We sell spraying equipment to farm contractors and growers' co-operatives through dealers and our own catalogue. They ask for a folding battery drone for spraying crops, in the 50 litre size, that travels from field to field in a pickup.

1. It carries 50 litres (50 kg) of spray. Ready to fly with its battery, but with no liquid, it weighs no more than 50 kg.
2. With a full tank it hovers for 0.13 hours (just under 8 minutes) and draws no more than 13.2 kW.
3. It runs at 66.6 V, so that the 18-cell chargers and field generators our customers own will serve it.
4. Folded, it stands on its own feet within 1,050 mm long, 750 mm wide and 1,150 mm high: the free bay in the usual pickup.
5. One person folds and unfolds it by hand, without tools.
6. It delivers at least 14 litres a minute. The pilot can change droplet size in flight without changing the flow.
7. The filler is at least 150 mm across, for pouring from cans.
8. It reports the liquid left in the tank to within 1 kg.
9. It works from 0 to 45 °C in dust, rain, pesticide and liquid fertiliser, and is hosed down every day. It must take hard landings on rough ground with a full tank.
10. We expect to sell 1,200 a year. Works cost, battery included, should stay under 4,500 US dollars.

We have a machine shop, sheet metal and welding, a coating line, plastics moulding and an assembly hall. Regular suppliers cover forgings, castings of all kinds, extrusions, rubber, rotational and blow moulding, composites, gears, springs, textiles, circuit boards and wiring.

---

## What 100 kg in the air asks

Craft and liquid together weigh 100 kg. I ask for full thrust of twice that, for gusts and control, and take a hard landing as 3 g.

- Battery: 13.2 kW × 0.13 h = 1.72 kWh. A pack of 66.6 V and 30 Ah holds 2.0 kWh, so 86% is used.
- Current: 13,200 / 66.6 = 198 A in hover. Power rises with thrust to the power 1.5, so full thrust takes about 560 A. The pack gives 600 A for seconds, but once it sags below 37,300 / 600 = 62 V, full thrust asks for more: its peak must be raised.
- Landing: 100 × 9.81 × 3 / 4 = 736 N on each leg if all four share it, twice that on one skid.

## Few large rotors, folded downward

| Choice | Taken | Also weighed | Why it loses |
|---|---|---|---|
| Rotors | Four, 1,354 mm across | Six of 1,106 mm, with the same disc area | Half as many hinges, motors and controllers again, against the cost aim |
| Folding | Arms drop beside the legs | Arms swing level along the sides | The two arms of a side would cross, so one must hinge about 150 mm higher, over the other's folded blades |
| Arm lock | Over-centre latch | Screwed collar | Several turns on a gritty thread, and it can be left half tight |
| Spraying | Spinning discs | Pressure nozzles | Pressure changes droplets and flow together |
| Blades | Moulded glass-filled nylon | Laid-up carbon | Hand work on 9,600 blades a year |

Four rotors give 5.76 m² of disc. Ideal hover power is 981^1.5 / √(2 × 1.225 × 5.76) = 8.2 kW, which leaves 38% of the 13.2 kW for losses. The price is that four rotors can't fly home on three: whether the buyer takes that risk or pays for six is still to be asked.

The arms point 50° off the craft's length. That puts left and right rotors 1,423 mm apart, with 69 mm between discs. At 45° the discs would overlap by 19 mm.

Folded, the arms lean 8.5° inward past plumb. Arm length therefore sets the height of the frame: the pivots stand at 747 mm, and the motors clear the floor by 18 mm.

## The corner that carries an arm

One rotor lifts 245 N in hover and 490 N at full thrust. At 655 mm from the pivot, that is 161 and 321 N m.

- **Stop.** A collar on the arm's sleeve meets the bracket's roof about 46 mm over the pivot: 321 / 0.046 = 7.0 kN. Thrust presses this joint shut, so the latch isn't loaded by flight.
- **Pivot pin.** It is 10 mm in diameter, with M6 threads in its ends. Where the threads leave 50 mm², shear is 7,000 / 2 / 50 = 70 MPa.
- **Latch.** It holds the arm up on the ground. An arm weighs about 5.4 kg, mostly near the motor: 5.4 × 9.81 × 0.65 = 34 N m. Over 55 mm that is 0.6 kN, and 1.9 kN at 3 g. Passing dead centre already puts an estimated 2.2 kN on the link. The link rod has M5 threads of 0.8 and 0.5 pitch, so one turn of a key adjusts it by 0.3 mm.
- **Second catch.** If the latch opened on the ground, the arm would drop with its blades turning. So a hook-and-loop strap goes round the sleeve and the closed lever. The lever lies 5° past dead centre: at the strap, 56 mm out, it would have to rise 56 × sin 5° = 4.9 mm before it could open, and a strap drawn tight doesn't let it. Folded, the strap is wound twice round the arm tube.
- **Arm tube.** It is carbon, 50 × 44 mm. Where it leaves the sleeve, 490 × 569 mm / 4,910 mm³ = 57 MPa.
- **Side beam.** It is a 55 × 30 × 2 mm box. At the rear load cell's holes, 490 × 679 mm / 3,350 mm³ = 99 MPa. The holes' edges see about twice that, so fatigue has to be worked out.
- **Sleeve and bracket.** At full thrust the cast sleeve reaches an estimated 150 MPa and the bracket 140. With a margin of 1.5 that asks for a yield of 150 × 1.5 = 225 MPa, and A380 has 160. Thicker walls would add weight that the craft can't spare, so both are of AlSi10MnMg, heat-treated to T6 and ordered to a yield of at least 230 MPa, measured on bars cut from the castings.

## Motor and propeller

Each motor takes 3.3 kW in hover. At 85% efficiency and an estimated 1,900 rpm (199 rad/s) that is 14 N m, against 17 rated. Full thrust doubles it to 28 N m, against a 40 N m peak. At 48 rpm a volt the motor turns the propeller directly, so there is no reducer. Two 6002 bearings carry the shaft, whose head passes thrust to the lower one.

Each blade folds on an 8 mm shoulder screw held by clamps above and below. The pull at full speed is an estimated 6.7 kN: 6,700 / (2 × 50) = 67 MPa. Bronze eyes and a 2 mm steel tang, moulded into the root, carry that pull from the nylon to the screw.

## Tank, pumps and weighing

The tank reaches down between the beams, which keeps the liquid low. It stands on four 50 kg load cells; a full tank at 3 g puts about 41 kg on each. Hold-down screws have 1 mm of slack, so they don't disturb the weighing. Two pumps of 8 L/min feed a meter with valves, then a disc under each rotor. Disc speed sets the droplets. The tank sits 52 mm ahead of the middle, which partly balances the battery behind; as it empties, the balance moves aft.

## Pieces

| Pieces | Material | Process |
|---|---|---|
| Beams, cross members, braces, legs, skids, lugs, flanges | 6061-T6 | Sawn and drilled, the beams slotted; leg frames coped and welded |
| Brackets, sleeves | AlSi10MnMg, T6 | Die-cast under vacuum, heat-treated, then machined |
| Levers, mounts, motor bases, rotor caps | A380 | Die-cast, then machined, apart from the upper mounts |
| Pivot, cross and link pins | Stainless 420 | Turned, hardened, ground |
| Motor shaft; link rod | Stainless 303; 304 | Turned; cut and threaded |
| Propeller clamps | 7075-T6 | Milled |
| Blades, stalks, clips, pump guard, power box | PA6-GF30, the box in V0 grade | Injection-moulded |
| Blade eyes, tangs | Bronze, stainless 304 | Turned, laser-cut |
| Tank | HDPE, 3.2 mm | Rotationally moulded |
| Necks, tank pads; caps, strainer | HDPE; PP | Moulded, threads turned |
| Hood, rear cover; spray discs | ASA; acetal | Injection-moulded |
| Tray, battery cradle | 5052 | Laser-cut, bent |
| Feet, lead seals | EPDM | Compression-moulded |
| Bus bars | Copper | Laser-cut, tapped, tinned |

At 4,800 corners a year, die casting pays for its tools. It asks for draft and even walls, and it allows a bracket hollow enough for cables. The tank sells only 1,200 a year, which favours the cheaper rotational mould.

Motor kits, controllers, carbon tubes, bearings, pumps, nozzle motors, load cells, latch straps, battery and avionics are bought.

## Leads and hoses through the hinge

Two power leads, a signal lead and an 8 mm hose serve each arm. They enter the side beam by a slot, pass through the bracket and over the pivot pin, and run down inside the tube. Between frame and controller nothing lies outside to snag. Copper bars in a gasketed box split the battery's current. Pumps and electronics are fused; the lift motors aren't, since a blown fuse would drop the craft.

## Building and servicing it

1. Bond brackets, cross members and beams together; their screws follow with the leg frames, tray and cradle, which share them.
2. Add the welded leg frames, braces and feet, then avionics, cradle, power box and load cells.
3. Fit the covers, then the arms with their motors and nozzles; connect and shut the power box.
4. Lower in the tank with its pumps. Propellers and battery go in last.

A blade changes with one screw. The tank lifts out after four screws, its plug and the arms' hoses.

In the field, the operator takes the straps off the blades, parts the blades, raises and latches the arms, straps their levers down, swings the nozzles down and spreads the blades. Blades must be parted first, or their tips foul the latch.

## Check against the brief

- **50 litres:** as drawn, just 50 under the neck; a moulded tank is to be measured.
- **50 kg:** the parts come to about 50 kg, which leaves no reserve; to be tested by weighing the first craft. Any excess must come off the mounts and covers.
- **0.13 h at 13.2 kW:** a new, warm battery suffices; its capacity at 0 °C and with age, and hover power, about 5% higher at 45 °C, are to be tested.
- **66.6 V:** met, 18 × 3.7 V; the fit of the customers' chargers to the pack's socket is to be checked.
- **Folded size:** met, about 920 × 652 × 1,013 mm with the straps on, within 1,050 × 750 × 1,150.
- **One person, no tools:** every fastening in the sequence works by hand; the force on the latch, an estimated 80 N, is to be tested.
- **14 L/min:** 16 by the pumps' rating; flow through the hoses is to be tested. Droplet control: by disc speed, apart from the pumps; the discs' speed signal isn't in the model yet and must be added.
- **Filler, 150 mm:** met, 176 mm inside the strainer's mouth, with a lifting tab in the middle.
- **Liquid to 1 kg:** to be tested. Above about 44 litres the tank's sides bulge against the beams, for an estimated error of 0.6 kg. If it proves over 1 kg, the waist must be stiffened.
- **Weather, chemicals, washing, hard landings:** to be tested, once the welded legs are worked out for a landing on one skid.
- **1,200 a year:** the processes suit it; shop hours are to be worked out.
- **Cost:** not costed; it must be, against the 4,500 dollars, before release. Four rotors, moulded blades, cast joints and the rotational tank serve it.

Tests hold up release. If a sleeve or a bracket breaks, the craft falls, and their stresses are estimates that leave the sleeve only 2% beyond the margin. They must be worked out in detail, and no craft should fly before both have passed proof and fatigue tests, as must the blades, and before the levers' straps have held when caked with mud. A strap can also be forgotten, which leaves its lever with one catch, so the pilot's checklist must ask for all four before the motors are armed. A switch that enforces this is missing from the model and has to be added. Another weak spot stays open: the battery is a flat special, because taller catalogue packs would stand out of the cover. The buyer must say whether a special will do.

design.py (build123d, millimetres) builds the pieces and their assembly, and ends with product, the parts list, where each made piece names the folder of its shop programs. Its other words: bodies: what moves as one, the first standing still; joins: how the copies of a body hold; joints: a tree, each at 0 in the pose drawn; stops: copies that meet at the end of a range; loops: pins that close a linkage; cables: drawn only; order: each copy with the way it comes from, and how far; show: about six seconds of the product at work; limbs: a latch, tab or flap that bends as part of its piece; yearly: how many are made in a year; spec: the ratings, loads, sizes and flows of such a product; drives: what moves each axis; tools: tool points with their payload; balances: it walks, flies, swims or balances. Part 1 of 4:

FILE: design.py
"""Folding crop-spraying quadcopter, 50 litre size, folded for transport. The nose points to -x."""

from functools import cache
from math import acos, atan2, cos, degrees, dist, radians, sin, tan

from build123d import *


# ---- Mouldings
CORNER_R, RIB_ROOT_R = 1.5, 0.8  # inside corners between walls, and at the root of a flange or post
SHUT_OFF = 3.5  # the lean of a notch's edges, along which the mould's halves shut

# ---- Centre frame
FRAME_Z = 740  # middle of the side beams
BEAM_X, BEAM_Y = 280, 190  # end and outer face
BEAM_W, BEAM_H, BEAM_WALL = 30, 55, 2
BEAM_MID = BEAM_Y - BEAM_W / 2
FRAME_TOP, FRAME_BOTTOM = FRAME_Z + BEAM_H / 2, FRAME_Z - BEAM_H / 2
CABLE_SLOT = (134, 218, 42, 10)  # from, to, height and corner radius, in the inner wall
SPARE_HOLES = [(-29, 18, 3), (29, 18, 3), (130, 14.5, 5)]  # x, height off the middle, diameter
SADDLE_X, SADDLE_H = 212, 3.5  # a tie saddle on each beam
CROSS_W, CROSS_Y, CROSS_SCREW_Y = 20, 128, 100
SCREW_RISE = 14.5  # the frame's screws stand this far over and under its middle
SPIGOT_END, SPIGOT_T, SPIGOT_L = 48, 7, 58  # where a bracket's tongue ends in the cross member, its thickness, and the spigot's length in the beam
SPIGOT_PLAY, SPIGOT_NEAR, SPIGOT_FAR, SPIGOT_LEAD = 0.35, 0.1, 0.6, 1.2  # over and under, at the screwed wall and at the other, all filled with epoxy
RIVET_NUT_D, RIVET_NUT_HEAD, RIVET_NUT_L = 6, 7, 8  # M4, small countersunk head

# ---- Landing gear
LEG_D, LEG_WALL, LEG_X, LEG_TOP = 30, 2, 252, 745
SPLAY = 9.2
SKID_Y, SKID_Z, SKID_X = 295, 27, 297
FLANGE_L, FLANGE_H, FLANGE_LIP, FLANGE_T, FLANGE_R = 56, 50, 30, 3, 5
FLANGE_SCREW_X, LIP_SCREW_X = 22, 23
BRACE_Z, BRACE_W, BRACE_WALL, BRACE_Y = 403, 20, 1.5, 205
LUG_W, LUG_WALL, LUG_Y = 25, 2, 172
CLIP_SCREW_Y, RADAR_SCREW_Y = (152, 186), 70
BRACE_SPARE_Y, LEAD_TIE_Y = (20, 60), (-50, 20)
SPACER_D = 8  # a spacer on each screw keeps the brace from being crushed
CLIP_H, CLIP_CATCH = 20, 5.6
FOOT_PROFILE = [(0, 24), (6, 24), (9, 27), (22, 27), (26, 22.5), (36, 22.5), (39, 27), (45, 27), (49, 20)]  # along the skid, radius
TIE_AT = 31

# ---- Arm hinge and latch. A corner's frame has its origin on the pivot, X along the open arm, Z up.
CORNERS = {"front left": (-1, -1), "rear left": (1, -1), "rear right": (1, 1), "front right": (-1, 1)}
HEADING = 50  # of an open arm, off the craft's length
ROOT_Y, PIVOT_OUT, PIVOT_Z = 137, 100, 747  # the arm's plane crosses the beam's end at ROOT_Y
FOLD, DIHEDRAL = 98.5, 2
CHEEK_IN, CHEEK_OUT, BOSS_OUT = 30.6, 34, 38
ROOF, CAST_WALL = 48, 4
PIVOT_D, PIVOT_L, BUSH_D, PAD_Y = 10, 76.4, 12, 29.3  # the pin is longer than its bracket is wide, so that its screws tighten on it
BRACKET_Y, BRACKET_WEB = 159.5, 5  # the tongue runs on to the beam as a wall, and a web ties that to the inner cheek
CHANNEL, CHANNEL_Z = (168, 181.5), (FRAME_BOTTOM + 9, FRAME_TOP - 7)  # through the spigot in the beam
COLUMN = (288, 136)  # a column in each bracket takes the covers' screws
LEVER_AT = (1, 55.5)
LEVER_L, LINK_L, LEVER_BOLT, LEVER_SEAT, LEVER_SHOULDER = 74, 47.3, 6, 14.95, 30
LATCH_PIN_D, CROSS_PIN_L, LINK_PIN_L, ROD_D = 10, 64, 20, 5
ROD_KEY, ROD_SOCKET = 2.5, 2.5  # a hexagon socket in the rod's end
PIN_PLAY = 0.04

# ---- Arm. Its frame has X along the tube, from the pivot, and Z toward the propeller.
TUBE_RISE = 14  # the tube's axis over the pivot
TUBE_D, TUBE_BORE, TUBE_FROM, TUBE_TO = 50, 44, 8, 700
SLEEVE_D, SLEEVE_FROM, SLEEVE_TO, SLEEVE_BORE = 57, -6, 86, TUBE_D + 0.3  # the tube is bonded in with 0.15 of epoxy all round
COLLAR_AT, LINK_AT, EAR_Y, EAR_GAP = 16, (30, 41.5), 9, 3.5
PIVOT_EYE_D = 26  # the sleeve's eyes round the bushes, between the bracket's cheeks
SLEEVE_PAD = (74, 8)  # where the flat pad on each side ends, and half its width
TUBE_RIVETS, RIVET_D = (44, 70), 4.8  # on the underside, in line with the mount's peg
MOUNT_FROM, MOUNT_TO, MOUNT_Y, DECK = 535, 727, 40, 37
SPLIT = 0.1  # each half stands this far off the tube's middle plane; the screws draw them shut round the tube
SADDLES, UPPER_SADDLES, PEG_AT, PEG_D = (598, 652, 692), (598, 631, 679), 668, 6
MOUNT_SCREW_Y, MOTOR_SCREW_X, ESC_SCREW_X = 33.5, 22, (546, 578)
MOUNT_FLANGE = 5 - SPLIT
ESC_WINDOW, HOSE_WINDOW = (564, 40, 30), (622, 44, 20)  # middle, length, width
MOTOR_AT = 655

# ---- Motor and propeller
BASE_D, BASE_T, TOWER_D, STATOR_Z, STATOR_H = 92, 8, 39, 13, 32
TOWER_H = STATOR_Z + STATOR_H
SPIGOT_D, SPIGOT_H, PILOT_HOLE = 40, 2, 40.3  # centres the base in the deck
SHAFT_D, BEARING_D, BEARING_W, PILOT_D = 15, 32, 9, 10
SHAFT_SEAT, BEARING_SEAT = 15.01, 31.98  # k6 and N7, for 6002-2RS bearings with C3 clearance
MOTOR_D, RING_Z, RING_TOP, RING_SEAT, RING_PRESS, RING_GRIP = 134, 11, 51, 129, 0.08, 5.5
BOND_W, BOND_DEPTH, BOND_RAMP, BOND_LAND = 2, 0.1, 0.3, 1  # a groove for retaining compound between the two lands of the magnet ring's seat
CAP_TOP, VANES, VENT_R, VENT_ANGLE = 64, 8, 57.5, 35
CLAMP_W, CLAMP_T, CLAMP_FLANGE_D, CLAMP_FLANGE_T, BRIDGE_T, BRIDGE_RIB = 28, 13, 54, 5, 6, 1.5
CLAMP_SCREWS = [(x, y) for x in (-20, 20) for y in (-5.4, 5.4)]
BLADE_OFF, BLADE_BOLT, ROOT_D, ROOT_T, WASHER_T, TOE = 45, 8, 33, 14, 0.5, 1.6
EYE_D, EYE_L, EYE_FLANGE_D, EYE_FLANGE_T = 14, 15, 24, 1  # each root is moulded round two bronze half eyes, with a tang between them
TANG_T, TANG_HUB, TANG_BORE, TANG_KEY_D = 2, 28, 12, 3.5
TANG = [(0, 11), (16, 14.5), (36, 20), (62, 27), (84, 28), (104, 15), (104, 0), (62, -29), (36, -29), (16, -17), (0, -11)]
TANG_KEYS = [(x, y) for x in (38, 52, 66) for y in (-4, 12)] + [(80, 9)]  # holes that the nylon fills
WAVE_GAP = 0.7  # under each blade screw's head, for the wave washer that sets the friction
BLADE_Z = CAP_TOP + CLAMP_T + WASHER_T + EYE_L / 2
# 53 x 20 inch. Span, leading edge (across, up), trailing edge (across, up), thickness, camber, thickness of the edges
BLADE = [(0, 14.5, 0, -14.5, 0, 13.2, 0, 13), (16, 18, 0, -21, 0, 13.6, 0, 13), (36, 23, 0, -36, -1.5, 14, 1, 7), (62, 31, 0, -52, -4, 12.5, 2.5, 3),
         (100, 37, 2, -61, -13.5, 7, 3.5, 2), (145, 39, 6, -62, -19, 6.3, 4.5, 1.4), (200, 38, 7, -58, -17, 6.3, 4, 1.4), (280, 35, 5, -49, -14.5, 6.2, 3.5, 1.4),
         (370, 34, -1, -39, -15.5, 5.5, 3, 1.4), (445, 33, -8, -31, -19, 4.8, 2.5, 1.4), (510, 31, -16, -25, -24.5, 4.1, 2, 1.4), (560, 29, -24.5, -21, -31.5, 3.5, 1.6, 1.4),
         (600, 23, -33.5, -18, -38.5, 2.9, 1.2, 1.4), (632, 11, -43, -18, -46.5, 2.4, 0.8, 1.4)]
AEROFOIL = [(0, 0), (0.04, 0.55), (0.12, 0.87), (0.3, 1), (0.5, 0.78), (0.75, 0.4), (1, 0)]  # along the chord, share of the thickness
STRAP_AT, STRAP_W = {-1: 124, 1: 252}, 22  # front and rear arms
LATCH_STRAP_FROM, LATCH_STRAP_W = 90, 20  # stowed twice round the tube; in flight it holds the latch lever down on the sleeve

# ---- Nozzle. Its frame has X along the stalk, from its pivot.
NOZZLE_AT, NOZZLE_BOLT = (662, -66), 8.5
NOZZLE_STOWED = {"front left": 1, "rear left": 1, "rear right": 5, "front right": 8}  # set by hand
HUB_D, HUB_Y, FORK_IN, FORK_OUT = 48, 15, 16.3, 20.5
STALK_D, STALK_L, STALK_BORE, BAND_AT = 32, 138, 27, 130
DISC_AT, DISC_D = 257, 76

# ---- Tank
TANK_X, SUMP_X, TANK_WALL = -52, -39, 3.2
SHOULDER = [(206, 131), (188, 178), (136, 199)]  # a quarter of the upper plan
WAIST = [(199, 126), (170, 155)]  # a quarter of the plan between the beams
PAD_Z, SHOULDER_Z, TANK_TOP, SUMP_Z = 803, 889, 968, 463
ROOF_PITCH, SEAM_W, SEAM_H = 47, 1.2, 0.4
NECK_D, NECK_PITCH, NECK_BORE, NECK_TOP, MOUTH_D = 208, 4, 196, 991, 184
DRAIN_D, DRAIN_PITCH, DRAIN_BORE, DRAIN_Z, DRAIN_HOLE = 38, 3, 28, 442, 32
RECESS_Y = 36  # the funnel's flat far side
CELL_OFF, CELL_SCREW_X, CELL_H, CELL_SINK = 135, 21, 21, 9
PAD_T, PAD_SPIGOT, CONE_D, CONE_FLOOR, CONE_H, CONE_PLAY = 3, 26, 24, 13, 8, 1  # each post's tip finds its cone from 6.5 off
HOLD_L, HOLD_SLACK, HOLD_HOLE, CELL_LEAD_X = 30, 1, 13, 12  # a shoulder screw through each cell holds the tank down, and is slack, so that it isn't weighed
OUTLET_OFF, OUTLET_Z, OUTLET_HOLE, OUTLET_L = 16, 488, 22, 29
GUARD_Y, GUARD_WALL, GUARD_SCREWS = 46, 3, [(-72, 545), (72, 545), (-50, 516), (50, 516)]
GUARD = [(0, 505), (30, 505), (38, 497), (38, 440), (68, 387), (157, 387), (183, 432), (183, 560), (0, 560)]  # half of it
PUMP_OFF, PUMP_Y, PUMP_Z, PUMP_FEET = 122, 98, 462, [(x, z) for x in (-20, 20) for z in (-38, 38)]
METER_Z, METER_FEET, PUMP_OUTLET, PUMP_PORT, PAD_OUT = 534, [(-28, -11), (28, -11)], 30, 39, 12

# ---- Covers and electrics
COVER_WALL, COVER_RIM, COVER_STEP, REAR_Y, REAR_OPEN = 2.5, 745, 329, 139, 107
FOAM_WALL, FOAM_SEAT, FOAM_SQUEEZE, FOAM_FLOOR = 9, 664, 0.8, {-1: 591, 1: 642}
FOAM_DRAINS = [(x, y) for x in (272, 380) for y in (-105, 105)]
RTK_AT, RADAR_LEAD = (-338, 70), (-296, 40)
SHEET, BEND_R = 2, 2
BATTERY_X, BATTERY_Y, BATTERY_Z, BATTERY_KEY = (286, 433), 123, (655, 822), 20  # one corner is cut, so that it goes in one way only
SOCKET_Z, SOCKET_SCREW_Y, LEAD_Y, CATCH = 679, 36, 20, (360, 748)
SHELF_Z, SHELF_X, CAMERA_Z, CAMERA_LEAD_D, FC_Z = 775, -378, 722, 8, 676
FC_SCREWS, CAMERA_SCREW_Y = [(y, z) for y in (-72, 72) for z in (-22, 22)], 17
BOX_X, BOX_Y, BOX_Z, BOX_WALL = (197, 240), 128, (640, 762), 2.5
BOX_POSTS, LID_INSET = [(-30, 731.5), (30, 731.5)], 3.9
LID_SCREWS = [(y, z) for y in range(-112, 113, 56) for z in (BOX_Z[0] + LID_INSET, BOX_Z[1] - LID_INSET)] + [(s * (BOX_Y - LID_INSET), sum(BOX_Z) / 2) for s in (-1, 1)]
LID_T, LID_LAND, LID_STOP, LID_SPONGE = 3, 2.5, 1.2, 2  # the rim's flange, the lid's rib that stops on it, and the gasket
LID_SOCKETS = {"controller": (-25, 741), "payload": (14, 727)}
BAR_X, BAR_L, BAR_W, BAR_T, BAR_OFF, ARM_STUD_Y, BAR_FIX_Y = 208, 124, 16, 5, 21, 53, 36.5
BAR_Z = (SOCKET_Z + BAR_OFF, SOCKET_Z - BAR_OFF)  # plus over the battery's leads and minus under them, so that no lug crosses a bar
POWER_X, POWER_Z, KNEE_Y, HOSE_Z = {-1: 202.5, 1: 210.5}, (745, 736.5), (106, 112), 753  # where the front and the rear arm's leads leave the box
SIGNAL_X, SIGNAL_Z, WEIGH_Z = {-1: 217, 1: 223}, 729, 724
BATTERY_LEAD, POWER_LEAD, SIGNAL_LEAD, WEIGH_LEAD = 11, 6.5, 4, 2.5
BOARD, BOARD_X, BOARD_Z, BOARD_HOLES = (180, 42, 1.6), 227, 732, [(x, y) for x in (-74, 0, 74) for y in (-17, 17)]
HUB_PLUGS = {"supply": [(14, -13.5)], "payload": [(-43, -13)], "controller": [(-62, 0)],  # on the board
             "arm": [(86.5, 5), (86.5, 15), (-86.5, 15), (-86.5, 5)], "cell": [(x, y) for x in (86, -86) for y in (-5, -15)]}

X, Y, Z = Vector(1, 0, 0), Vector(0, 1, 0), Vector(0, 0, 1)
CUT, COMMON = Mode.SUBTRACT, Mode.INTERSECT
SIDES = (-1, 1)
SIDEWAYS = Plane((0, 0, 0), x_dir=X, z_dir=-Y)  # sketches in X and Z
PITCH = {3: 0.5, 4: 0.7, 5: 0.8, 6: 1, 8: 1.25}


# ---------------------------------------------------------------- Features that many pieces share


def outline(points, r=0, plane=Plane.XY):
    """A sketch of a polygon with its corners rounded."""
    turn = sum(a[0] * b[1] - a[1] * b[0] for a, b in zip(points, [*points[1:], points[0]]))
    with BuildSketch(plane) as sketch:
        Polygon(*(points if turn > 0 else points[::-1]), align=None)
        if r:
            fillet(sketch.vertices(), r)
    return sketch.sketch


def oblong(x0, x1, y0, y1, r=0):
    return outline([(x0, y0), (x1, y0), (x1, y1), (x0, y1)], r)


def both_sides(half):
    """A polygon from its half at positive y."""
    return [*half, *((x, -y) for x, y in half[::-1] if y)]


def brick(x0, x1, y0, y1, z0, z1):
    return Solid.make_box(abs(x1 - x0), abs(y1 - y0), abs(z1 - z0), Plane((min(x0, x1), min(y0, y1), min(z0, z1))))


def post(at, along, d, length, draft=0):
    """A cylinder from a point; with draft it narrows on its way."""
    plane = Plane(at, z_dir=along)
    return Solid.make_cone(d / 2, d / 2 - length * tan(radians(draft)), length, plane) if draft else Solid.make_cylinder(d / 2, length, plane)


def tapered(sketch, start, end, draft, plane=Plane.XY):
    """A sketch drawn from one height over a plane to another, narrowing by the draft."""
    with BuildPart() as part:
        extrude(sketch, abs(end - start), dir=Z, taper=draft)
        if end < start:
            mirror(about=Plane.XY, mode=Mode.REPLACE)
    return part.part.moved(plane.location * Pos(0, 0, start))


def across(points, half, r=0, plane=Plane.XZ):
    """A side view drawn out to both sides of its plane."""
    with BuildPart() as part:
        extrude(outline(points, r, plane), half, both=True)
    return part.part


def turned(profile, r=0):
    """A profile of (radius, height) revolved about Z."""
    with BuildPart() as part:
        revolve(outline(profile, r, Plane.XZ), Axis.Z)
    return part.part


def hole(at, along, d, depth, ream=None):
    return dict(at=tuple(at), along=tuple(along), d=d, depth=depth, **({"ream": ream} if ream else {}))


def tapped(at, along, m, length, fine=None):
    pitch = fine or PITCH[m]
    return dict(hole(at, along, round(m - pitch, 2), length + 3 * pitch), tap=m, tap_depth=length, **({"pitch": fine} if fine else {}))


def riveted(at, along):
    """The hole for a rivet nut in a box section's wall."""
    return dict(hole(at, along, RIVET_NUT_D, 5), countersink=RIVET_NUT_HEAD)


def drilled(holes):
    """What the drills, reamers and taps of a list of holes take away."""
    tools = []
    for h in holes:
        r, big, depth = h.get("ream", h["d"]) / 2, h.get("tap", 0) / 2, h["depth"]
        sink = h.get("countersink", 0) / 2
        wall = [(big, 0), (big, h["tap_depth"]), (r, h["tap_depth"])] if big else [(sink, 0), (r, sink - r)] if sink else [(r, 0)]
        tools.append(turned([(0, 0), *wall, (r, depth), (0, depth + 0.6 * r)]).moved(Plane(h["at"], z_dir=h["along"]).location))
    return tools


def faceted(plan, z0, z1, draft, slopes, r, wall=0):
    """A plan drawn from z0 to z1, cut by slopes (point, outward normal), its edges rounded; with wall, the room inside it."""
    way = 1 if z1 > z0 else -1
    with BuildSketch() as inner:
        offset(outline(plan), -r, kind=Kind.INTERSECTION)
    with BuildPart() as part:
        add(tapered(inner.sketch, z0 - way * 0.5, z1 - way * r, draft))
        for point, normal in slopes:
            split(bisect_by=Plane(point, z_dir=normal).offset(-r), keep=Keep.BOTTOM)
        offset(amount=r - wall, kind=Kind.ARC)
    return part.part


def creases(shape):
    """The edges at which two faces meet in an inside corner."""
    normals = {}
    for face in shape.faces():
        for edge in face.edges():
            normals.setdefault(edge, []).append(face.normal_at(edge @ 0.5))
    return ShapeList(edge for edge, (a, *b) in normals.items() if b and a.get_angle(b[0]) > 5 and shape.is_inside(edge @ 0.5 + (a - b[0]).normalized() * 0.1))


def mirrored(piece, about):
    with BuildPart() as part:
        mirror(piece, about=about)
    return part.part


def facing(at, out):
    return Plane(at, z_dir=out).location


def leg_y(z):
    return SKID_Y - (z - SKID_Z) * tan(radians(SPLAY))


# ---------------------------------------------------------------- Centre frame and landing gear

CELLS_X = [TANK_X + s * CELL_OFF for s in SIDES]
CELL_NUTS_X, LIP_SCREWS_X = [x + s * CELL_SCREW_X for x in CELLS_X for s in SIDES], [e * LEG_X + s * LIP_SCREW_X for e in SIDES for s in SIDES]
BEAM_HOLES = (
    [hole((e * LEG_X + s * FLANGE_SCREW_X, -BEAM_W / 2, u * SCREW_RISE), Y, 5.5, 5) for e in SIDES for s in SIDES for u in SIDES]
    + [hole((x, -BEAM_W / 2, u * z), Y, d, 5) for x, z, d in SPARE_HOLES for u in SIDES]
    + [hole((x, 0, u * BEAM_H / 2), -u * Z, d, 5) for xs, d in ((CELLS_X, HOLD_HOLE), ([x + CELL_LEAD_X for x in CELLS_X], 4), (LIP_SCREWS_X, 4.5)) for x in xs for u in SIDES]
    + [riveted((x, 0, u * BEAM_H / 2), -u * Z) for u in SIDES for x in (*CELL_NUTS_X, SADDLE_X)]
)


def box_tube(length, w, h, wall):
    """A box section along X, about the origin."""
    with BuildPart() as part:
        with BuildSketch(Plane.YZ):
            Rectangle(w, h)
            Rectangle(w - 2 * wall, h - 2 * wall, mode=CUT)
        extrude(amount=length / 2, both=True)
    return part.part


def cable_slot(more=0):
    x0, x1, high, r = CABLE_SLOT
    return oblong(x0 - more, x1 + more, -high / 2 - more, high / 2 + more, r + more)


def make_side_beam():
    """The same either way up, so that one piece serves both sides. Cables and hoses enter by the slot."""
    with BuildPart() as part:
        add(box_tube(2 * BEAM_X, BEAM_W, BEAM_H, BEAM_WALL))
        extrude(Plane.XZ * cable_slot(), -BEAM_W, mode=CUT)
        add(drilled(BEAM_HOLES), mode=CUT)
    return part.part


CROSS_HOLES = [hole((s * CROSS_SCREW_Y, -CROSS_W / 2, u * SCREW_RISE), Y, 5.5, 5) for s in SIDES for u in SIDES] + [
    riveted((y, CROSS_W / 2, z - FRAME_Z), -Y) for y, z in BOX_POSTS]


def make_cross_member():
    with BuildPart() as part:
        add(box_tube(2 * CROSS_Y, CROSS_W, BEAM_H, BEAM_WALL))
        add(drilled(CROSS_HOLES), mode=CUT)
    return part.part


def along_leg(y, z):
    """A point of the near side, seen along the skid, in the leg's own frame: X up the leg, Y outward."""
    a, b, c, s = z - SKID_Z, SKID_Y - y, cos(radians(SPLAY)), sin(radians(SPLAY))
    return a * c + b * s, a * s - b * c


LEG_NOTCH = [along_leg(y, z) for y, z in [(BEAM_Y + 20, LEG_TOP), (BEAM_Y + FLANGE_T, LEG_TOP), (BEAM_Y + FLANGE_T, FRAME_BOTTOM - FLANGE_T), (BEAM_Y - 40, FRAME_BOTTOM - FLANGE_T)]]
LEG_FROM, NOTCH_R = 5, 5


def round_tube(x0, x1):
    with BuildPart() as part:
        with BuildSketch(Plane.YZ.offset(x0)):
            Circle(LEG_D / 2)
            Circle(LEG_D / 2 - LEG_WALL, mode=CUT)
        extrude(amount=x1 - x0)
    return part.part


def make_leg():
    """Coped to the skid below, and notched round the flange above."""
    with BuildPart() as part:
        add(round_tube(LEG_FROM, LEG_NOTCH[1][0] + 5))
        Cylinder(LEG_D / 2, 2 * LEG_D, mode=CUT)
        with BuildSketch() as notch:
            add(outline([*LEG_NOTCH, (800, -60), (800, 40)]))
            fillet(notch.vertices().sort_by_distance((*LEG_NOTCH[2], 0))[0], NOTCH_R)
        extrude(amount=LEG_D, both=True, mode=CUT)
    return part.part


SKID_HOLES = [hole((s * LEG_X, 0, LEG_D / 2), -Z, 4, 5) for s in SIDES]  # vents for welding


def make_skid():
    with BuildPart() as part:
        add(round_tube(-SKID_X, SKID_X))
        add(drilled(SKID_HOLES), mode=CUT)
    return part.part


FLANGE_HOLES = [hole((s * FLANGE_SCREW_X, 0, FLANGE_T + BEAM_H / 2 + u * SCREW_RISE), Y, 5.5, 5) for s in SIDES for u in SIDES] + [
    hole((s * LIP_SCREW_X, FLANGE_T + BEAM_W / 2, 0), Z, 4.5, 5) for s in SIDES]
FLANGE_SECTION = [(0, 0), (FLANGE_LIP, 0), (FLANGE_LIP, FLANGE_T), (FLANGE_T, FLANGE_T), (FLANGE_T, FLANGE_H), (0, FLANGE_H)]


def make_leg_flange():
    with BuildPart() as part:
        add(across(FLANGE_SECTION, FLANGE_L / 2, plane=Plane.YZ))
        fillet(part.edges().filter_by(Axis.Y).group_by(Axis.Z)[-1], FLANGE_R)
        fillet(part.edges().filter_by(Axis.X).group_by(Axis.Z)[0].sort_by(Axis.Y)[0], NOTCH_R)
        add(drilled(FLANGE_HOLES), mode=CUT)
    return part.part


LUG_L = leg_y(BRACE_Z) - LUG_Y
LUG_HOLES = [hole((leg_y(BRACE_Z) - CLIP_SCREW_Y[1], -LUG_W / 2, 0), Y, 5.5, LUG_W + 2)]
LUG_FROM = 4


def make_brace_lug():
    """A socket for the brace, coped to the leg, whose axis passes through the origin."""
    with BuildPart() as part:
        with Locations(((LUG_L + LUG_FROM) / 2, 0, 0)):
            add(box_tube(LUG_L - LUG_FROM, LUG_W, LUG_W, LUG_WALL))
        Cylinder(LEG_D / 2, 2 * LUG_W, rotation=(0, SPLAY, 0), mode=CUT)
        add(drilled(LUG_HOLES), mode=CUT)
    return part.part


BRACE_HOLES = [hole((s * y, u * BRACE_W / 2, 0), -u * Y, d, 5) for s in SIDES for y in (*CLIP_SCREW_Y, RADAR_SCREW_Y) for u, d in ((-1, 5.5), (1, SPACER_D + 0.2))] + [
    hole((s * y, 0, BRACE_W / 2), -Z, 4, 5) for s in SIDES for y in BRACE_SPARE_Y]


def make_brace():
    with BuildPart() as part:
        add(box_tube(2 * BRACE_Y, BRACE_W, BRACE_W, BRACE_WALL))
        add(drilled(BRACE_HOLES), mode=CUT)
    return part.part


def make_foot_half():
    """Two halves close round the joint of leg and skid, under two ties."""
    ribs = [(r, -x) for x, r in FOOT_PROFILE[:0:-1]] + [(r, x) for x, r in FOOT_PROFILE[1:]]
    end = FOOT_PROFILE[-1][0]
    with BuildPart() as part:
        add(turned([(LEG_D / 2, -end), *ribs, (LEG_D / 2, end)], 1.5), rotation=(0, 90, 0))
        add(post((0, 0, 0), Y, LEG_D + 0.2, 40), mode=CUT)
        split(bisect_by=Plane.XY)
    return part.part


CLIP_X = LEG_X + BRACE_W / 2
CLIP_STEP, CLIP_BASE = (LUG_W - BRACE_W) / 2, 4
CLIP_SEATS = [(x + CLIP_BASE, y) for x, y in zip((0, CLIP_STEP), CLIP_SCREW_Y)]  # of its two nuts
JAW_ROOT, JAW_BOX = (58, 156.5, 0), [(58, 140, -CLIP_H), (100, 195, CLIP_H)]  # the sprung jaw


def clip_pins():
    return [post((-12, y, 0), X, 5.9, x + 12.3, 0.6) for x, y in CLIP_SEATS]


def make_stow_clip():
    """A truss with a stiff jaw and a sprung one, the same either way up. It holds the arm with 55 to 75 N. Two of its cells hold nuts."""
    lean = radians(FOLD - 90)
    out = PIVOT_OUT + TUBE_RISE / cos(lean) - (PIVOT_Z - BRACE_Z) * tan(lean)
    jaw = Pos(BEAM_X - CLIP_X, ROOT_Y) * Rot(0, 0, HEADING) * Pos(out, 0)
    at = lambda a, b: tuple((jaw * Pos(a, b)).position)[:2]
    lip = lambda b, a, lead: [(a + lead, b + lead / 2 + 3), (a + lead, b + lead / 2), (a, b), (0, b)]
    rim = [(0, 143.5), (0, LUG_Y - 1), (CLIP_STEP, LUG_Y - 0.5), (CLIP_STEP, 194), (29, 194), at(-4, 28.8), at(4, 29.5), *(at(a, b) for a, b in lip(TUBE_D / 2 + 0.2, 10, 11)),
           *(at(a, -b) for a, b in lip(TUBE_D / 2 - CLIP_CATCH, 17.6, 9)[::-1]), at(16, -25.2), at(5, -28.4), at(-6, -28.8), at(-17, -25.4), at(-24.2, -19.2), (22, 143.5)]
    cells = [[(5, 159.5), (17, 159.5), (31.5, 170.5), (28.5, 178.5), (5, 178.5)], [(19, 146.3), (53, 155.8), (42, 158.5), (34, 166.5), (19, 156)], [(21, 182), (28.5, 182), (29.5, 190.5), (21, 190.5)]]
    with BuildSketch() as room, Locations(jaw):
        SlotCenterToCenter(CLIP_H * tan(lean) + 0.6, TUBE_D)
    pockets = [room.sketch, *(outline(c, 1) for c in cells), *(oblong(x, x + 11.5, y - 4.2, y + 4.2) for x, y in CLIP_SEATS)]
    with BuildPart() as part:
        add(tapered(outline(rim), 0, CLIP_H / 2, 0.6))
        add([tapered(p, 0, CLIP_H / 2, -1) for p in pockets], mode=CUT)
        mirror(about=Plane.XY)
        add(clip_pins(), mode=CUT)
    return part.part


# ---------------------------------------------------------------- Arm hinge and latch

SQUARE = Pos(-PIVOT_OUT, 0, 0) * Rot(0, 0, -HEADING) * Pos(-BEAM_X, -ROOT_Y, -PIVOT_Z)  # the craft's axes, seen from the rear right corner
SPIGOT_Z = FRAME_BOTTOM + BEAM_WALL + SPIGOT_PLAY - PIVOT_Z
CHEEK_EDGE = [(-28, FRAME_BOTTOM - PIVOT_Z), (10, -16), (COLLAR_AT + 0.2, -6)]  # a cheek's lower edge
MOUTH = [CHEEK_EDGE[-1], (COLLAR_AT - ROOF * tan(radians(DIHEDRAL)), ROOF)]  # the face that the sleeve's collar stops on


def squared(x, y, z=PIVOT_Z):
    return (SQUARE * Pos(x, y, z)).position


TONGUE_X = BEAM_X - BEAM_WALL - SPIGOT_NEAR  # its screwed face


def cheek_corners(inset, cheek):
    """Where the cheeks meet the walls that close the cross member and the beam."""
    c, s = cos(radians(HEADING)), sin(radians(HEADING))
    inner = CROSS_Y + inset
    return (BEAM_X + (cheek + (inner - ROOT_Y) * c) / s, inner), (BEAM_X + inset, ROOT_Y + (cheek + inset * s) / c)


def bracket_plan(corners, cheek, mouth, r=0):
    return outline([*(tuple(squared(x, y))[:2] for x, y in corners), (mouth, cheek), (mouth, -cheek)], r)


@cache
def bracket_room():
    """The hood's inside, and the cell behind its web."""
    floor, top, low = FRAME_BOTTOM - PIVOT_Z - 1, ROOF - CAST_WALL, FRAME_TOP - PIVOT_Z - BRACKET_WEB
    cheek = CHEEK_IN - floor * tan(radians(1))
    (x0, y0), (x1, y1) = cheek_corners(BRACKET_WEB, cheek)
    web = [(x1, CHANNEL[0] - 2), (x0 + 9 * cos(radians(HEADING)), y0 + 9 * sin(radians(HEADING)))]
    cell = [(TONGUE_X, y0), (x0 - 2, y0), (x0 + 1, y0 + 4), (BEAM_X + 4, BRACKET_Y), (TONGUE_X, BRACKET_Y - 9)]
    with BuildPart() as part:
        add(tapered(bracket_plan([*web[::-1], (x1, y1)], cheek, 26, 3), floor, top, 1))
        add(across([(-130, -40), (30, -40), (30, top), (-36, top), (-60, low), (-130, low)], 60), mode=COMMON)
        add(across(both_sides([(-50, 70), (8, 70), (top + 1, 9)]), 150, plane=Plane((0, 0, 0), x_dir=Z, z_dir=-X)), mode=COMMON)
        add(tapered(outline(cell, 2.5), floor + PIVOT_Z, low + PIVOT_Z, 1.3).moved(SQUARE))
    return part.part


def bracket_channel():
    """The cables come out of the beam by it. Its floor ties the outer cheek to the web."""
    return tapered(oblong(*CHANNEL, *CHANNEL_Z, 3), BEAM_X - SPIGOT_L - 2, BEAM_X + 12, 0.8, Plane.YZ).moved(SQUARE)


@cache
def bracket_casting():
    floor, level = FRAME_BOTTOM - PIVOT_Z, FRAME_TOP - PIVOT_Z
    x0, x1, web, tip, lead = BEAM_X - CROSS_W + BEAM_WALL + SPIGOT_FAR, TONGUE_X, TONGUE_X - SPIGOT_T, BEAM_X - SPIGOT_L, SPIGOT_LEAD
    y0, y1, top = BEAM_Y - BEAM_W + BEAM_WALL + SPIGOT_FAR, BEAM_Y - BEAM_WALL - SPIGOT_NEAR, FRAME_TOP - BEAM_WALL - SPIGOT_PLAY
    comb = [(x1, CROSS_Y + 2), (x1, SPIGOT_END + 2), (x1 - lead, SPIGOT_END), (x0 + lead, SPIGOT_END), (x0, SPIGOT_END + 2), (x0, SPIGOT_END + 5), (web, SPIGOT_END + 5),
            (web, 116), (x0, 116), (x0, 121), (web, 121), (web, CROSS_Y + 2)]
    spigot = [(BEAM_X + 2, y0), (BEAM_X + 2, y1), (tip + 2, y1), (tip, y1 - lead), (tip, y0 + lead), (tip + 2, y0)]
    inner, outer = cheek_corners(0, CHEEK_OUT + 1)
    shell = [inner, (BEAM_X - CROSS_W, CROSS_Y), (BEAM_X - CROSS_W, CROSS_Y + CAST_WALL), (web, CROSS_Y + CAST_WALL), (web, BRACKET_Y - 7), (BEAM_X, BRACKET_Y), outer]
    ribs = [[(-26, 35), (-16, 35), (-46, -22), (-52, -22)], [(-38, 33), (-31, 35), (-56, -16), (-56, -4)]]
    with BuildSketch() as column, Locations(COLUMN):
        Circle(5)
        Rectangle(10, 6.5, align=(Align.CENTER, Align.MAX))
    with BuildPart() as part:
        add(tapered(bracket_plan(shell, CHEEK_OUT + 1, 25), floor, ROOF, 0.6))
        add(across([(-130, floor), *CHEEK_EDGE, MOUTH[1], (-37, ROOF), (-61, level), (-130, level)], CHEEK_OUT), mode=COMMON)
        add(across(both_sides([(-50, 70), (18, 70), (ROOF + 0.5, 10)]), 150, plane=Plane((0, 0, 0), x_dir=Z, z_dir=-X)), mode=COMMON)
        for plan, end, out in ((spigot, (tip, y0, top), -X), (comb, (x0, SPIGOT_END, top), -Y)):  # each with a lead-in
            add(tapered(outline(plan), SPIGOT_Z + PIVOT_Z, top, 0.55).split(Plane(end, z_dir=out + Z).offset(-lead), Keep.BOTTOM).moved(SQUARE))
        for s in SIDES:
            add(post((0, s * (CHEEK_OUT - 1), 0), s * Y, 27, BOSS_OUT - CHEEK_OUT + 1, 45))
            add([tapered(outline(rib), s * (CHEEK_OUT - 0.2), s * (CHEEK_OUT + 1.1), 43, SIDEWAYS) for rib in ribs])
        add([bracket_room(), bracket_channel()], mode=CUT)
        add(tapered(column.sketch, FRAME_TOP - 2, FRAME_BOTTOM, 1).moved(SQUARE))
        with BuildSketch(Plane.XZ) as ear:
            with Locations(LEVER_AT):
                Circle(7.5)
            add(oblong(LEVER_AT[0] - 10, LEVER_AT[0] + 10, ROOF - 2, ROOF - 1))
            make_hull()
        ears = extrude(amount=12, both=True, mode=Mode.PRIVATE)
        add([ears & tapered(oblong(-20, 20, s * 7 - 3, s * 7 + 3), ROOF - 2, 70, 1.5) for s in SIDES])
    return part.part


BRACKET_HOLES = (
    [hole((0, BOSS_OUT, 0), -Y, PIVOT_D - 0.3, 2 * BOSS_OUT + 3, ream=PIVOT_D), hole((LEVER_AT[0], 11, LEVER_AT[1]), -Y, LEVER_BOLT - 0.2, 25, ream=LEVER_BOLT)]
    + [tapped(squared(LEG_X + s * FLANGE_SCREW_X, BEAM_Y - BEAM_WALL, FRAME_Z + u * SCREW_RISE), squared(0, -1) - squared(0, 0), 5, 9) for s in SIDES for u in SIDES]
    + [tapped(squared(BEAM_X - BEAM_WALL, CROSS_SCREW_Y, FRAME_Z + u * SCREW_RISE), squared(-1, 0) - squared(0, 0), 5, 9) for u in SIDES]
    + [tapped(squared(x, BEAM_MID, FRAME_BOTTOM + BEAM_WALL), Z, 4, 9) for x in LIP_SCREWS_X[2:]]
    + [tapped(squared(*COLUMN, FRAME_TOP), -Z, 4, 11), tapped(squared(*COLUMN, FRAME_BOTTOM), Z, 5, 14)]
)


@cache
def make_bracket_a():
    """Front left and rear right."""
    with BuildPart() as part:
        add(bracket_casting())
        add(drilled(BRACKET_HOLES), mode=CUT)
    return part.part


def make_bracket_b():
    return mirrored(make_bracket_a(), Plane.XZ)


EAR_SLOT = oblong(LINK_AT[0] - 10.3, LINK_AT[0] + 16, -EAR_GAP, EAR_GAP)


def sleeve_cores():
    """Two for the bore, and one between the link's ears."""
    return [post((TUBE_FROM, 0, 0), -X, TUBE_D - 4, 60, -2), post((TUBE_FROM, 0, 0), X, TUBE_D - 2, 120, -0.6), tapered(EAR_SLOT, SLEEVE_D / 2 + 1, LINK_AT[1] + 50, -2)]


@cache
def sleeve_casting():
    r = SLEEVE_D / 2
    wall = [(r, SLEEVE_FROM), (r, COLLAR_AT - 0.2), (34, COLLAR_AT + 0.05), (34, COLLAR_AT + 3.5), (r, COLLAR_AT + 7.5), (r, SLEEVE_TO - 1), (r - 1, SLEEVE_TO)]
    with BuildSketch() as pad, Locations((0, -TUBE_RISE)):
        Circle(PIVOT_EYE_D / 2)
    with BuildSketch() as lug:
        with Locations(LINK_AT):
            Circle(8.3)
        add(outline([(LINK_AT[0] - 10, 24), (LINK_AT[0] + 12, 24), (LINK_AT[0] + 7.9, LINK_AT[1] + 1), (LINK_AT[0] - 7.9, LINK_AT[1] + 1)]))
    with BuildPart() as part:
        add(turned([(0, SLEEVE_FROM), *wall, (0, SLEEVE_TO)]), rotation=(0, 90, 0))
        add(across(both_sides([(SLEEVE_FROM, 0), (SLEEVE_FROM + 0.6, PAD_Y - 0.3), (100, PAD_Y - 0.3)]), 50, plane=Plane.XY), mode=COMMON)
        for s in SIDES:
            add(tapered(pad.sketch, 0, s * PAD_Y, 1.5, SIDEWAYS))
            add(tapered(oblong(COLLAR_AT + 2, SLEEVE_PAD[0], -SLEEVE_PAD[1], SLEEVE_PAD[1]), s * 20, s * (r + 0.3), 5, SIDEWAYS))
            add(tapered(lug.sketch, 0, s * EAR_Y, 2, SIDEWAYS))
            add([tapered(oblong(x - 1.6, x + 1.6, 18, 31), 0, s * 18, 2, SIDEWAYS) for x in (LINK_AT[0] - 6, LINK_AT[0] + 10)])
        add([*sleeve_cores(), *(post((0, s * PAD_Y, -TUBE_RISE), -s * Y, BUSH_D - 1.2, 22, 2) for s in SIDES), brick(0, 30, -10, 10, -33.7, -40)], mode=CUT)
    return part.part


SLEEVE_HOLES = [hole((0, PAD_Y, -TUBE_RISE), -Y, BUSH_D - 0.3, 2 * PAD_Y + 3, ream=BUSH_D), hole((LINK_AT[0], EAR_Y, LINK_AT[1]), -Y, LATCH_PIN_D - 0.3, 2 * EAR_Y + 3, ream=LATCH_PIN_D)]
RIVET_HOLES = [hole((x, 0, -SLEEVE_D / 2), Z, RIVET_D + 0.1, 9) for x in TUBE_RIVETS]


def make_arm_sleeve():
    with BuildPart() as part:
        add(sleeve_casting())
        add([post((TUBE_FROM, 0, 0), X, SLEEVE_BORE, 90), post((SLEEVE_TO, 0, 0), -X, SLEEVE_BORE + 1.6, 1.5, 30)], mode=CUT)
        add(drilled(SLEEVE_HOLES + RIVET_HOLES), mode=CUT)
    return part.part


LEVER_ARCH, LEVER_R = {(11, 2): 10, (23, 6): 25}, 5  # corners and radii of the hollow that clears the bracket's roof, and the radius of the other corners
LEVER_BELLY = [(-7, 0), (-5.5, -4.6), (-0.5, -7), (4.4, -5.4), *LEVER_ARCH, (50, -5), (LEVER_L, -8), (LEVER_L + 6.5, -5.5), (LEVER_L + 8.5, 0)]
LEVER_BACK = [(LEVER_L + 6, 7), (60, 13), (39, 20), (18, 17.5), (-4, 6.5)]


def lever_plan(inset):
    return outline(both_sides([(-20, LEVER_SHOULDER / 2 - inset), (42, LEVER_SHOULDER / 2 - inset), (100, 11 - inset)]))


def lever_profile(half):
    corners = LEVER_BELLY + LEVER_BACK
    with BuildPart() as part:
        with BuildSketch(Plane.XZ) as side:
            add(outline(corners))
            for corner in corners:
                fillet(side.vertices().sort_by_distance((*corner, 0))[0], LEVER_ARCH.get(corner, LEVER_R))
        extrude(amount=half, both=True)
    return part.part


def lever_room():
    roof = [(-15, -12), (-14, 19), (8.8, 19), (9.2, 9.2), (19, 13.8), (38.5, 16.3), (59, 9.7), (LEVER_L + 3.5, 4.2), (LEVER_L + 5.2, 0), (LEVER_L + 6, -12)]
    with BuildPart() as part:
        add(tapered(lever_plan(4.2), -12, 20, 1))
        add(across(roof, 20), mode=COMMON)
        add([tapered(oblong(LEVER_L - 9, LEVER_L + 3, -3.4, 3.4, 2.5), -4, 13, 2), tapered(oblong(LEVER_L, LEVER_L + 12, -3.4, 3.4), -12, -1.5, 2)])
    return part.part


@cache
def lever_casting():
    with BuildPart() as part:
        add(tapered(lever_plan(0), -9, 22, 1))
        add(lever_profile(20), mode=COMMON)
        add(lever_room(), mode=CUT)
    return part.part

LEVER_HOLES = [hole((0, 15, 0), -Y, LEVER_BOLT - 0.2, 33, ream=LEVER_BOLT), hole((LEVER_L, 13, 0), -Y, LATCH_PIN_D - 0.3, 29, ream=LATCH_PIN_D)]


def make_latch_lever():
    with BuildPart() as part:
        add(lever_casting())
        add(drilled(LEVER_HOLES), mode=CUT)
    return part.part


def pin_profile(d, length, edge=0.6):
    r, h = (d - PIN_PLAY) / 2, length / 2
    return [(r - edge, h), (r, h - edge), (r, edge - h), (r - edge, -h)]


def plain_pin(d, length, holes):
    with BuildPart() as part:
        add(turned([(0, length / 2), *pin_profile(d, length), (0, -length / 2)]))
        add(drilled(holes), mode=CUT)
    return part.part


ROD_END, ROD_THREAD, ROD_FINE = 4, 11, 0.5
ROD_HOLES = [hole((-ROD_END, 0, 0), X, ROD_KEY, ROD_SOCKET + 1)]
PIVOT_HOLES = [tapped((0, 0, s * PIVOT_L / 2), -s * Z, 6, 12) for s in SIDES]
CROSS_PIN_HOLES, LINK_PIN_HOLES = ([tapped((LATCH_PIN_D / 2, 0, 0), -X, ROD_D, LATCH_PIN_D + 2, fine)] for fine in (None, ROD_FINE))


def make_pivot_pin():
    return plain_pin(PIVOT_D, PIVOT_L, PIVOT_HOLES)


def make_cross_pin():
    """Its ends are the grip by which the latch is worked."""
    return plain_pin(LATCH_PIN_D, CROSS_PIN_L, CROSS_PIN_HOLES)


def make_link_pin():
    return plain_pin(LATCH_PIN_D, LINK_PIN_L, LINK_PIN_HOLES)


def make_link_rod():
    """M5 in the cross pin, M5 x 0.5 in the link pin: a turn of a key, through the slot in the lever's tip, changes the link by 0.3. Locking compound keeps it."""
    with BuildPart() as part:
        add(post((-ROD_END, 0, 0), X, ROD_D, LINK_L + 2 * ROD_END))
        add([hexagon(ROD_KEY, 0, ROD_SOCKET).moved(Plane.YZ.offset(-ROD_END).location), *drilled(ROD_HOLES)], mode=CUT)
    return part.part


# ---------------------------------------------------------------- Motor mount, motor and propeller

MOUNT_SCREWS = [(x, s * MOUNT_SCREW_Y, m) for xs, m in (([MOTOR_AT - MOTOR_SCREW_X, MOTOR_AT + MOTOR_SCREW_X], 6), (ESC_SCREW_X, 4)) for x in xs for s in SIDES]


def mount_plan(inset):
    return outline(both_sides([(MOUNT_FROM + inset, MOUNT_Y - inset), (MOUNT_TO - 24 - inset / 2, MOUNT_Y - inset), (MOUNT_TO - inset, 22 - inset / 2)]), 5 - inset)


def window(size):
    with BuildSketch() as sketch, Locations((size[0], 0)):
        SlotOverall(*size[1:])
    return sketch.sketch


def tube_seat():
    return post((MOUNT_FROM - 5, 0, 0), X, TUBE_D, TUBE_TO - MOUNT_FROM + 7)


@cache
def upper_mount_body():
    with BuildPart() as part:
        add(tapered(mount_plan(0), SPLIT, DECK, 1))
        chamfer(part.edges().group_by(Axis.Z)[-1], 1)
    return part.part


def pilot_lead_in():
    return post((MOTOR_AT, 0, DECK), -Z, PILOT_HOLE + 1.4, 0.9, 45)


def make_upper_mount():
    """Carries motor and speed controller, and is their heat sink. Its saddles bear on the tube."""
    under = DECK - 3
    with BuildPart() as part:
        add(upper_mount_body())
        add(tapered(mount_plan(2.5), SPLIT, under, 1.5), mode=CUT)
        add([tapered(oblong(x - 2.2, x + 2.2, 1.5 - MOUNT_Y, MOUNT_Y - 1.5), under + 1, SPLIT, 1.5) for x in UPPER_SADDLES])
        for x, y, m in MOUNT_SCREWS:
            r = m / 2 + 3.2
            with BuildSketch() as boss, Locations((x, y)):
                Circle(r)
                Rectangle(2 * r, MOUNT_Y - MOUNT_SCREW_Y - 0.8, align=(Align.CENTER, Align.MIN if y > 0 else Align.MAX))
            add(tapered(boss.sketch, under + 1, SPLIT, 1) & upper_mount_body())
        add([post((x, y, 0), Z, m + 1.6, DECK + 1, 0.8) for x, y, m in MOUNT_SCREWS], mode=CUT)
        add([tube_seat(), post((MOTOR_AT, 0, under), Z, PILOT_HOLE + 0.1, DECK - under, 1), pilot_lead_in(), tapered(window(ESC_WINDOW), under - 1, DECK + 1, 3)], mode=CUT)
    return part.part


TUB_Y, TUB_Z, FORK_R, MOUNT_DRAINS = 28.4, -31, 27, (705, 717)


def tub_plan(inset):
    return outline(both_sides([(MOUNT_FROM + 0.5 + inset, TUB_Y - inset), (MOUNT_TO - 10 - inset / 2, TUB_Y - inset), (MOUNT_TO - 1.5 - inset, 20.9 - inset / 2)]))


@cache
def lower_mount_body():
    with BuildPart() as part:
        add(tapered(mount_plan(0), -SPLIT, -SPLIT - MOUNT_FLANGE, 1))
        add(tapered(tub_plan(0), -SPLIT - 1, TUB_Z, 1))
    return part.part


@cache
def lower_mount_casting():
    """The other half of the clamp, with the fork that the nozzle's stalk swings in."""
    floor = TUB_Z + 3
    with BuildSketch(Plane.XZ) as side:
        with Locations(NOZZLE_AT):
            Circle(FORK_R)
        add(oblong(578, MOUNT_TO - 3, TUB_Z, TUB_Z + 1))
        make_hull()
    with BuildPart() as fork:
        extrude(side.sketch, FORK_OUT, both=True)
        gap = lambda z: FORK_IN + (NOZZLE_AT[1] - z) * tan(radians(0.6))
        add(across(both_sides([(TUB_Z + 2, gap(TUB_Z + 2)), (-100, gap(-100))]), 800, plane=Plane((0, 0, 0), x_dir=Z, z_dir=-X)), mode=CUT)
        with Locations(Plane((NOZZLE_AT[0], FORK_OUT, NOZZLE_AT[1]), z_dir=Y)):
            add(turned([(15.5, -1), (19, -1), (18, 1.5), (16.5, 1.5)]))
        with Locations(Plane((NOZZLE_AT[0], -FORK_OUT, NOZZLE_AT[1]), z_dir=-Y)), PolarLocations(16.5, 24):
            Box(5, 2, 2, mode=CUT)
    with BuildPart() as part:
        add(lower_mount_body())
        add(tapered(tub_plan(2.8), 0, floor, 1), mode=CUT)
        add([tapered(oblong(x - 1.6, x + 1.6, 1.5 - TUB_Y, TUB_Y - 1.5), floor - 1, -SPLIT, 0.7) for x in SADDLES])
        add([tube_seat(), tapered(window(HOSE_WINDOW), floor + 1, TUB_Z - 1, 2)], mode=CUT)
        add([post((x, y, 0), -Z, m + 0.9, MOUNT_FLANGE + 1, 2) for x, y, m in MOUNT_SCREWS], mode=CUT)
        add([post((x, 0, floor + 1), -Z, 5.2, 5, 2) for x in MOUNT_DRAINS], mode=CUT)
        add(post((PEG_AT, 0, floor - 1), Z, PEG_D, 7, 1.5))  # clocks the mount on the tube
        add(fork.part)
    return part.part


FORK_HOLES = [hole((NOZZLE_AT[0], FORK_OUT, NOZZLE_AT[1]), -Y, NOZZLE_BOLT, 2 * FORK_OUT + 2)]


def make_lower_mount():
    with BuildPart() as part:
        add(lower_mount_casting())
        add(drilled(FORK_HOLES), mode=CUT)
    return part.part


BASE_HOLES = [tapped((x - MOTOR_AT, y, 0), Z, 6, BASE_T + 2) for x, y, m in MOUNT_SCREWS if m == 6]
SEAT_PLAY, BASE_BORE, BASE_WEB, BASE_STOCK = 0.04, 28, 4, 0.6


@cache
def motor_base_casting():
    """With stock on its foot, its spigot, its tower and its bearing seats."""
    r, t, s, b = BASE_D / 2, TOWER_D / 2, SPIGOT_D / 2 + 0.4, BASE_BORE / 2
    foot = [(b + 1.5, -SPIGOT_H), (s, -SPIGOT_H), (s + 0.1, -BASE_STOCK), (r, -BASE_STOCK), (r - 0.2, BASE_WEB)]
    tower = [(t + 2.6, BASE_WEB), (t + 2.2, STATOR_Z + 0.5), (t + 0.9, STATOR_Z + 0.5), (t + 0.3, TOWER_H)]
    bore = [(b + 1.5, TOWER_H), (b + 1.2, TOWER_H - BEARING_W + 0.5), (b - 0.3, TOWER_H - BEARING_W + 0.5), (b - 0.8, BEARING_W - 0.5), (b + 1.2, BEARING_W - 0.5)]
    with BuildPart() as part:
        add(turned(foot + tower + bore))
        add([post((*h["at"][:2], 1), Z, 11, BASE_T - 1, 3) for h in BASE_HOLES])
    return part.part


def make_motor_base():
    b, t, s = BEARING_SEAT / 2, (TOWER_D - SEAT_PLAY) / 2, SPIGOT_D / 2
    spigot = [(60, 0), (s, 0), (s, 0.5 - SPIGOT_H), (s - 0.5, -SPIGOT_H), (b + 0.5, -SPIGOT_H), (b, 0.5 - SPIGOT_H)]
    bore = [(b, BEARING_W), (BASE_BORE / 2, BEARING_W), (BASE_BORE / 2, TOWER_H - BEARING_W), (b, TOWER_H - BEARING_W), (b, TOWER_H - 0.5), (b + 0.5, TOWER_H)]
    with BuildPart() as part:
        add(motor_base_casting())
        add(turned([*spigot, *bore, (t - 0.6, TOWER_H), (t, TOWER_H - 0.6), (t, STATOR_Z), (60, STATOR_Z)]), mode=COMMON)
        add(drilled(BASE_HOLES), mode=CUT)
    return part.part


SHAFT_TOP = CAP_TOP + CLAMP_T - 0.5
SHAFT_PROFILE = [((PILOT_D - PIN_PLAY) / 2 - 0.5, SHAFT_TOP), ((PILOT_D - PIN_PLAY) / 2, SHAFT_TOP - 0.5), ((PILOT_D - PIN_PLAY) / 2, CAP_TOP - 0.5), (SHAFT_D / 2 - 0.5, CAP_TOP - 0.5),
                 (SHAFT_SEAT / 2, CAP_TOP - 1), (SHAFT_SEAT / 2, 0), (9.5, 0), (9.5, -3)]
SHAFT_HOLES = [tapped((0, 0, SHAFT_TOP), -Z, 6, 14)]


def make_motor_shaft():
    """Thrust pulls its head against the lower bearing. A guide pin in its tapped end centres the rotor on its way over the stator."""
    with BuildPart() as part:
        add(turned([(0, SHAFT_TOP), *SHAFT_PROFILE, (0, -3)]))
        add(drilled(SHAFT_HOLES), mode=CUT)
    return part.part


SPACER_RING = (19, SHAFT_D + 0.2, TOWER_H - 2 * BEARING_W)  # outside, bore, length


def make_bearing_spacer():
    """The shaft screw clamps both inner rings through it, and not through the balls."""
    return ring(*SPACER_RING)


CAP_RIM, CAP_FOOT, CAP_BORE = RING_TOP + 2, RING_TOP - RING_GRIP, SHAFT_SEAT - 0.04
RIM_SEAT, RIM_BORE = (RING_SEAT + RING_PRESS) / 2, RING_SEAT / 2 - 3.2  # radii
BOND_TOP = RING_TOP - BOND_LAND - BOND_RAMP
BOND_GROOVE = [(RIM_SEAT, BOND_TOP - BOND_W - BOND_RAMP), (RIM_SEAT - BOND_DEPTH, BOND_TOP - BOND_W), (RIM_SEAT - BOND_DEPTH, BOND_TOP), (RIM_SEAT, BOND_TOP + BOND_RAMP)]
RIM_PROFILE = [(RIM_SEAT - 0.5, CAP_FOOT), (RIM_SEAT, CAP_FOOT + 1), *BOND_GROOVE, (RIM_SEAT, RING_TOP)]
CAP_INSIDE = [(RIM_BORE + 0.3, CAP_FOOT), (RIM_BORE, CAP_RIM - 0.5), (VENT_R - 0.5, CAP_TOP - 6.5), (28, CAP_TOP - 3)]
CAP_HOLES = [tapped((x, y, CAP_TOP), -Z, 5, 13) for x, y in CLAMP_SCREWS] + [hole((0, 0, CAP_TOP), -Z, SHAFT_D - 0.4, 20, ream=CAP_BORE)]


def cap_vents():
    r = MOTOR_D / 2 + 15
    with BuildSketch() as vent:
        add(outline([(0, 0), *((r, s * r * tan(radians(VENT_ANGLE / 2))) for s in SIDES)]))
        Circle(VENT_R, mode=CUT)
        fillet(vent.vertices().group_by(Axis.X)[0], 2.5)
    return [place * tapered(vent.sketch, CAP_RIM, CAP_TOP, -3) for place in PolarLocations(0, VANES).local_locations]


@cache
def rotor_cap_casting():
    """Its rim goes into the magnet ring all round. Its vanes fling the cooling air out through the vents in its shoulder."""
    r = MOTOR_D / 2
    outside = [(0, CAP_TOP), (28, CAP_TOP), (r - 6, CAP_TOP - 3.8), (r - 0.1, CAP_RIM + 0.5), (r, RING_TOP - 0.5), (RIM_SEAT + 0.6, RING_TOP - 0.5), (RIM_SEAT + 0.4, CAP_FOOT)]
    hub = [(12, CAP_TOP - 3), (11.4, TOWER_H + 2), (10, TOWER_H + 1.5), (9.9, TOWER_H), (0, TOWER_H)]
    with BuildPart() as vane:
        add(tapered(oblong(0, r, -2, 2), CAP_TOP, RING_TOP - 1, 2))
        add(across([(8, CAP_RIM), (r - 4, RING_TOP), (r - 4, CAP_RIM + 2), (VENT_R, CAP_TOP - 5), (28, CAP_TOP - 2), (8, CAP_TOP - 2)], 3), mode=COMMON)
    with BuildPart() as part:
        add(turned(outside + CAP_INSIDE + hub))
        with PolarLocations(0, VANES, 180 / VANES):
            add(vane.part)
        add(cap_vents(), mode=CUT)
        add([tapered(oblong(x - 4.8, x + 4.8, -10.4, 10.4, 4), CAP_TOP - 1, CAP_TOP - 11, 2) for x, _ in CLAMP_SCREWS[::2]])
        add(post((0, 0, TOWER_H), Z, SHAFT_D - 1, CAP_TOP - TOWER_H, 1), mode=CUT)
    return part.part


def make_rotor_cap():
    """The magnet ring is pressed on wet with retaining compound (Loctite 648): the lands centre it, and the bond carries its torque."""
    with BuildPart() as part:
        add(rotor_cap_casting())
        add(turned([*RIM_PROFILE, (MOTOR_D, RING_TOP), (MOTOR_D, CAP_FOOT)]), mode=CUT)
        add(drilled(CAP_HOLES), mode=CUT)
    return part.part


CLAMP_L, SHOULDER_L = 2 * BLADE_OFF + CLAMP_W, 25
SHOULDER_SINK = SHOULDER_L - WAVE_GAP - BRIDGE_T - EYE_L - 2 * WASHER_T


def make_lower_clamp():
    with BuildPart() as part:
        with BuildSketch() as plan:
            SlotOverall(CLAMP_L, CLAMP_W, rotation=90)
            Circle(CLAMP_FLANGE_D / 2)
            fillet([v for v in plan.vertices() if abs(abs(v.X) - CLAMP_W / 2) < 0.01 and abs(v.Y) < 30], 6)
        extrude(amount=CLAMP_T)
        add([brick(s * CLAMP_W / 2, s * 40, -40, 40, CLAMP_FLANGE_T, CLAMP_T) for s in SIDES], mode=CUT)
        with Locations(*((x, y, CLAMP_T) for x, y in CLAMP_SCREWS)):
            Hole(5.5 / 2)
        with Locations((0, 0, CLAMP_T)):
            Hole(PILOT_D / 2)
        with Locations(*((0, s * BLADE_OFF, CLAMP_T) for s in SIDES)):
            CounterBoreHole(3, BLADE_BOLT / 2, SHOULDER_SINK)
    return part.part


RIB_W, WAIST_L, WAIST_W = 16, 36, 22
RIB_L = 2 * BLADE_OFF + RIB_W


def make_upper_clamp():
    notches = [outline(both_sides([(s * WAIST_W / 2, WAIST_L / 2), (s * (WAIST_W / 2 + 6), WAIST_L / 2 + 12)])) for s in SIDES]
    with BuildPart() as part:
        with BuildSketch() as plan:
            SlotOverall(CLAMP_L, CLAMP_W, rotation=90)
            add(notches, mode=CUT)
            fillet([v for v in plan.vertices() if abs(v.Y) < BLADE_OFF - 1], 5.5)
        extrude(amount=BRIDGE_T - BRIDGE_RIB)
        with BuildSketch():
            SlotOverall(RIB_L, RIB_W, rotation=90)
        extrude(amount=BRIDGE_T)
        with Locations(*((0, s * BLADE_OFF, BRIDGE_T) for s in SIDES)):
            Hole(BLADE_BOLT / 2)
    return part.part


EYE_SPIGOT = ((TANG_BORE - 0.2) / 2, 0.1)
EYE_PROFILE = [(EYE_FLANGE_D / 2, EYE_L / 2), (EYE_FLANGE_D / 2, EYE_L / 2 - EYE_FLANGE_T), (EYE_D / 2, EYE_L / 2 - EYE_FLANGE_T), (EYE_D / 2, TANG_T / 2), (EYE_SPIGOT[0], TANG_T / 2), EYE_SPIGOT]
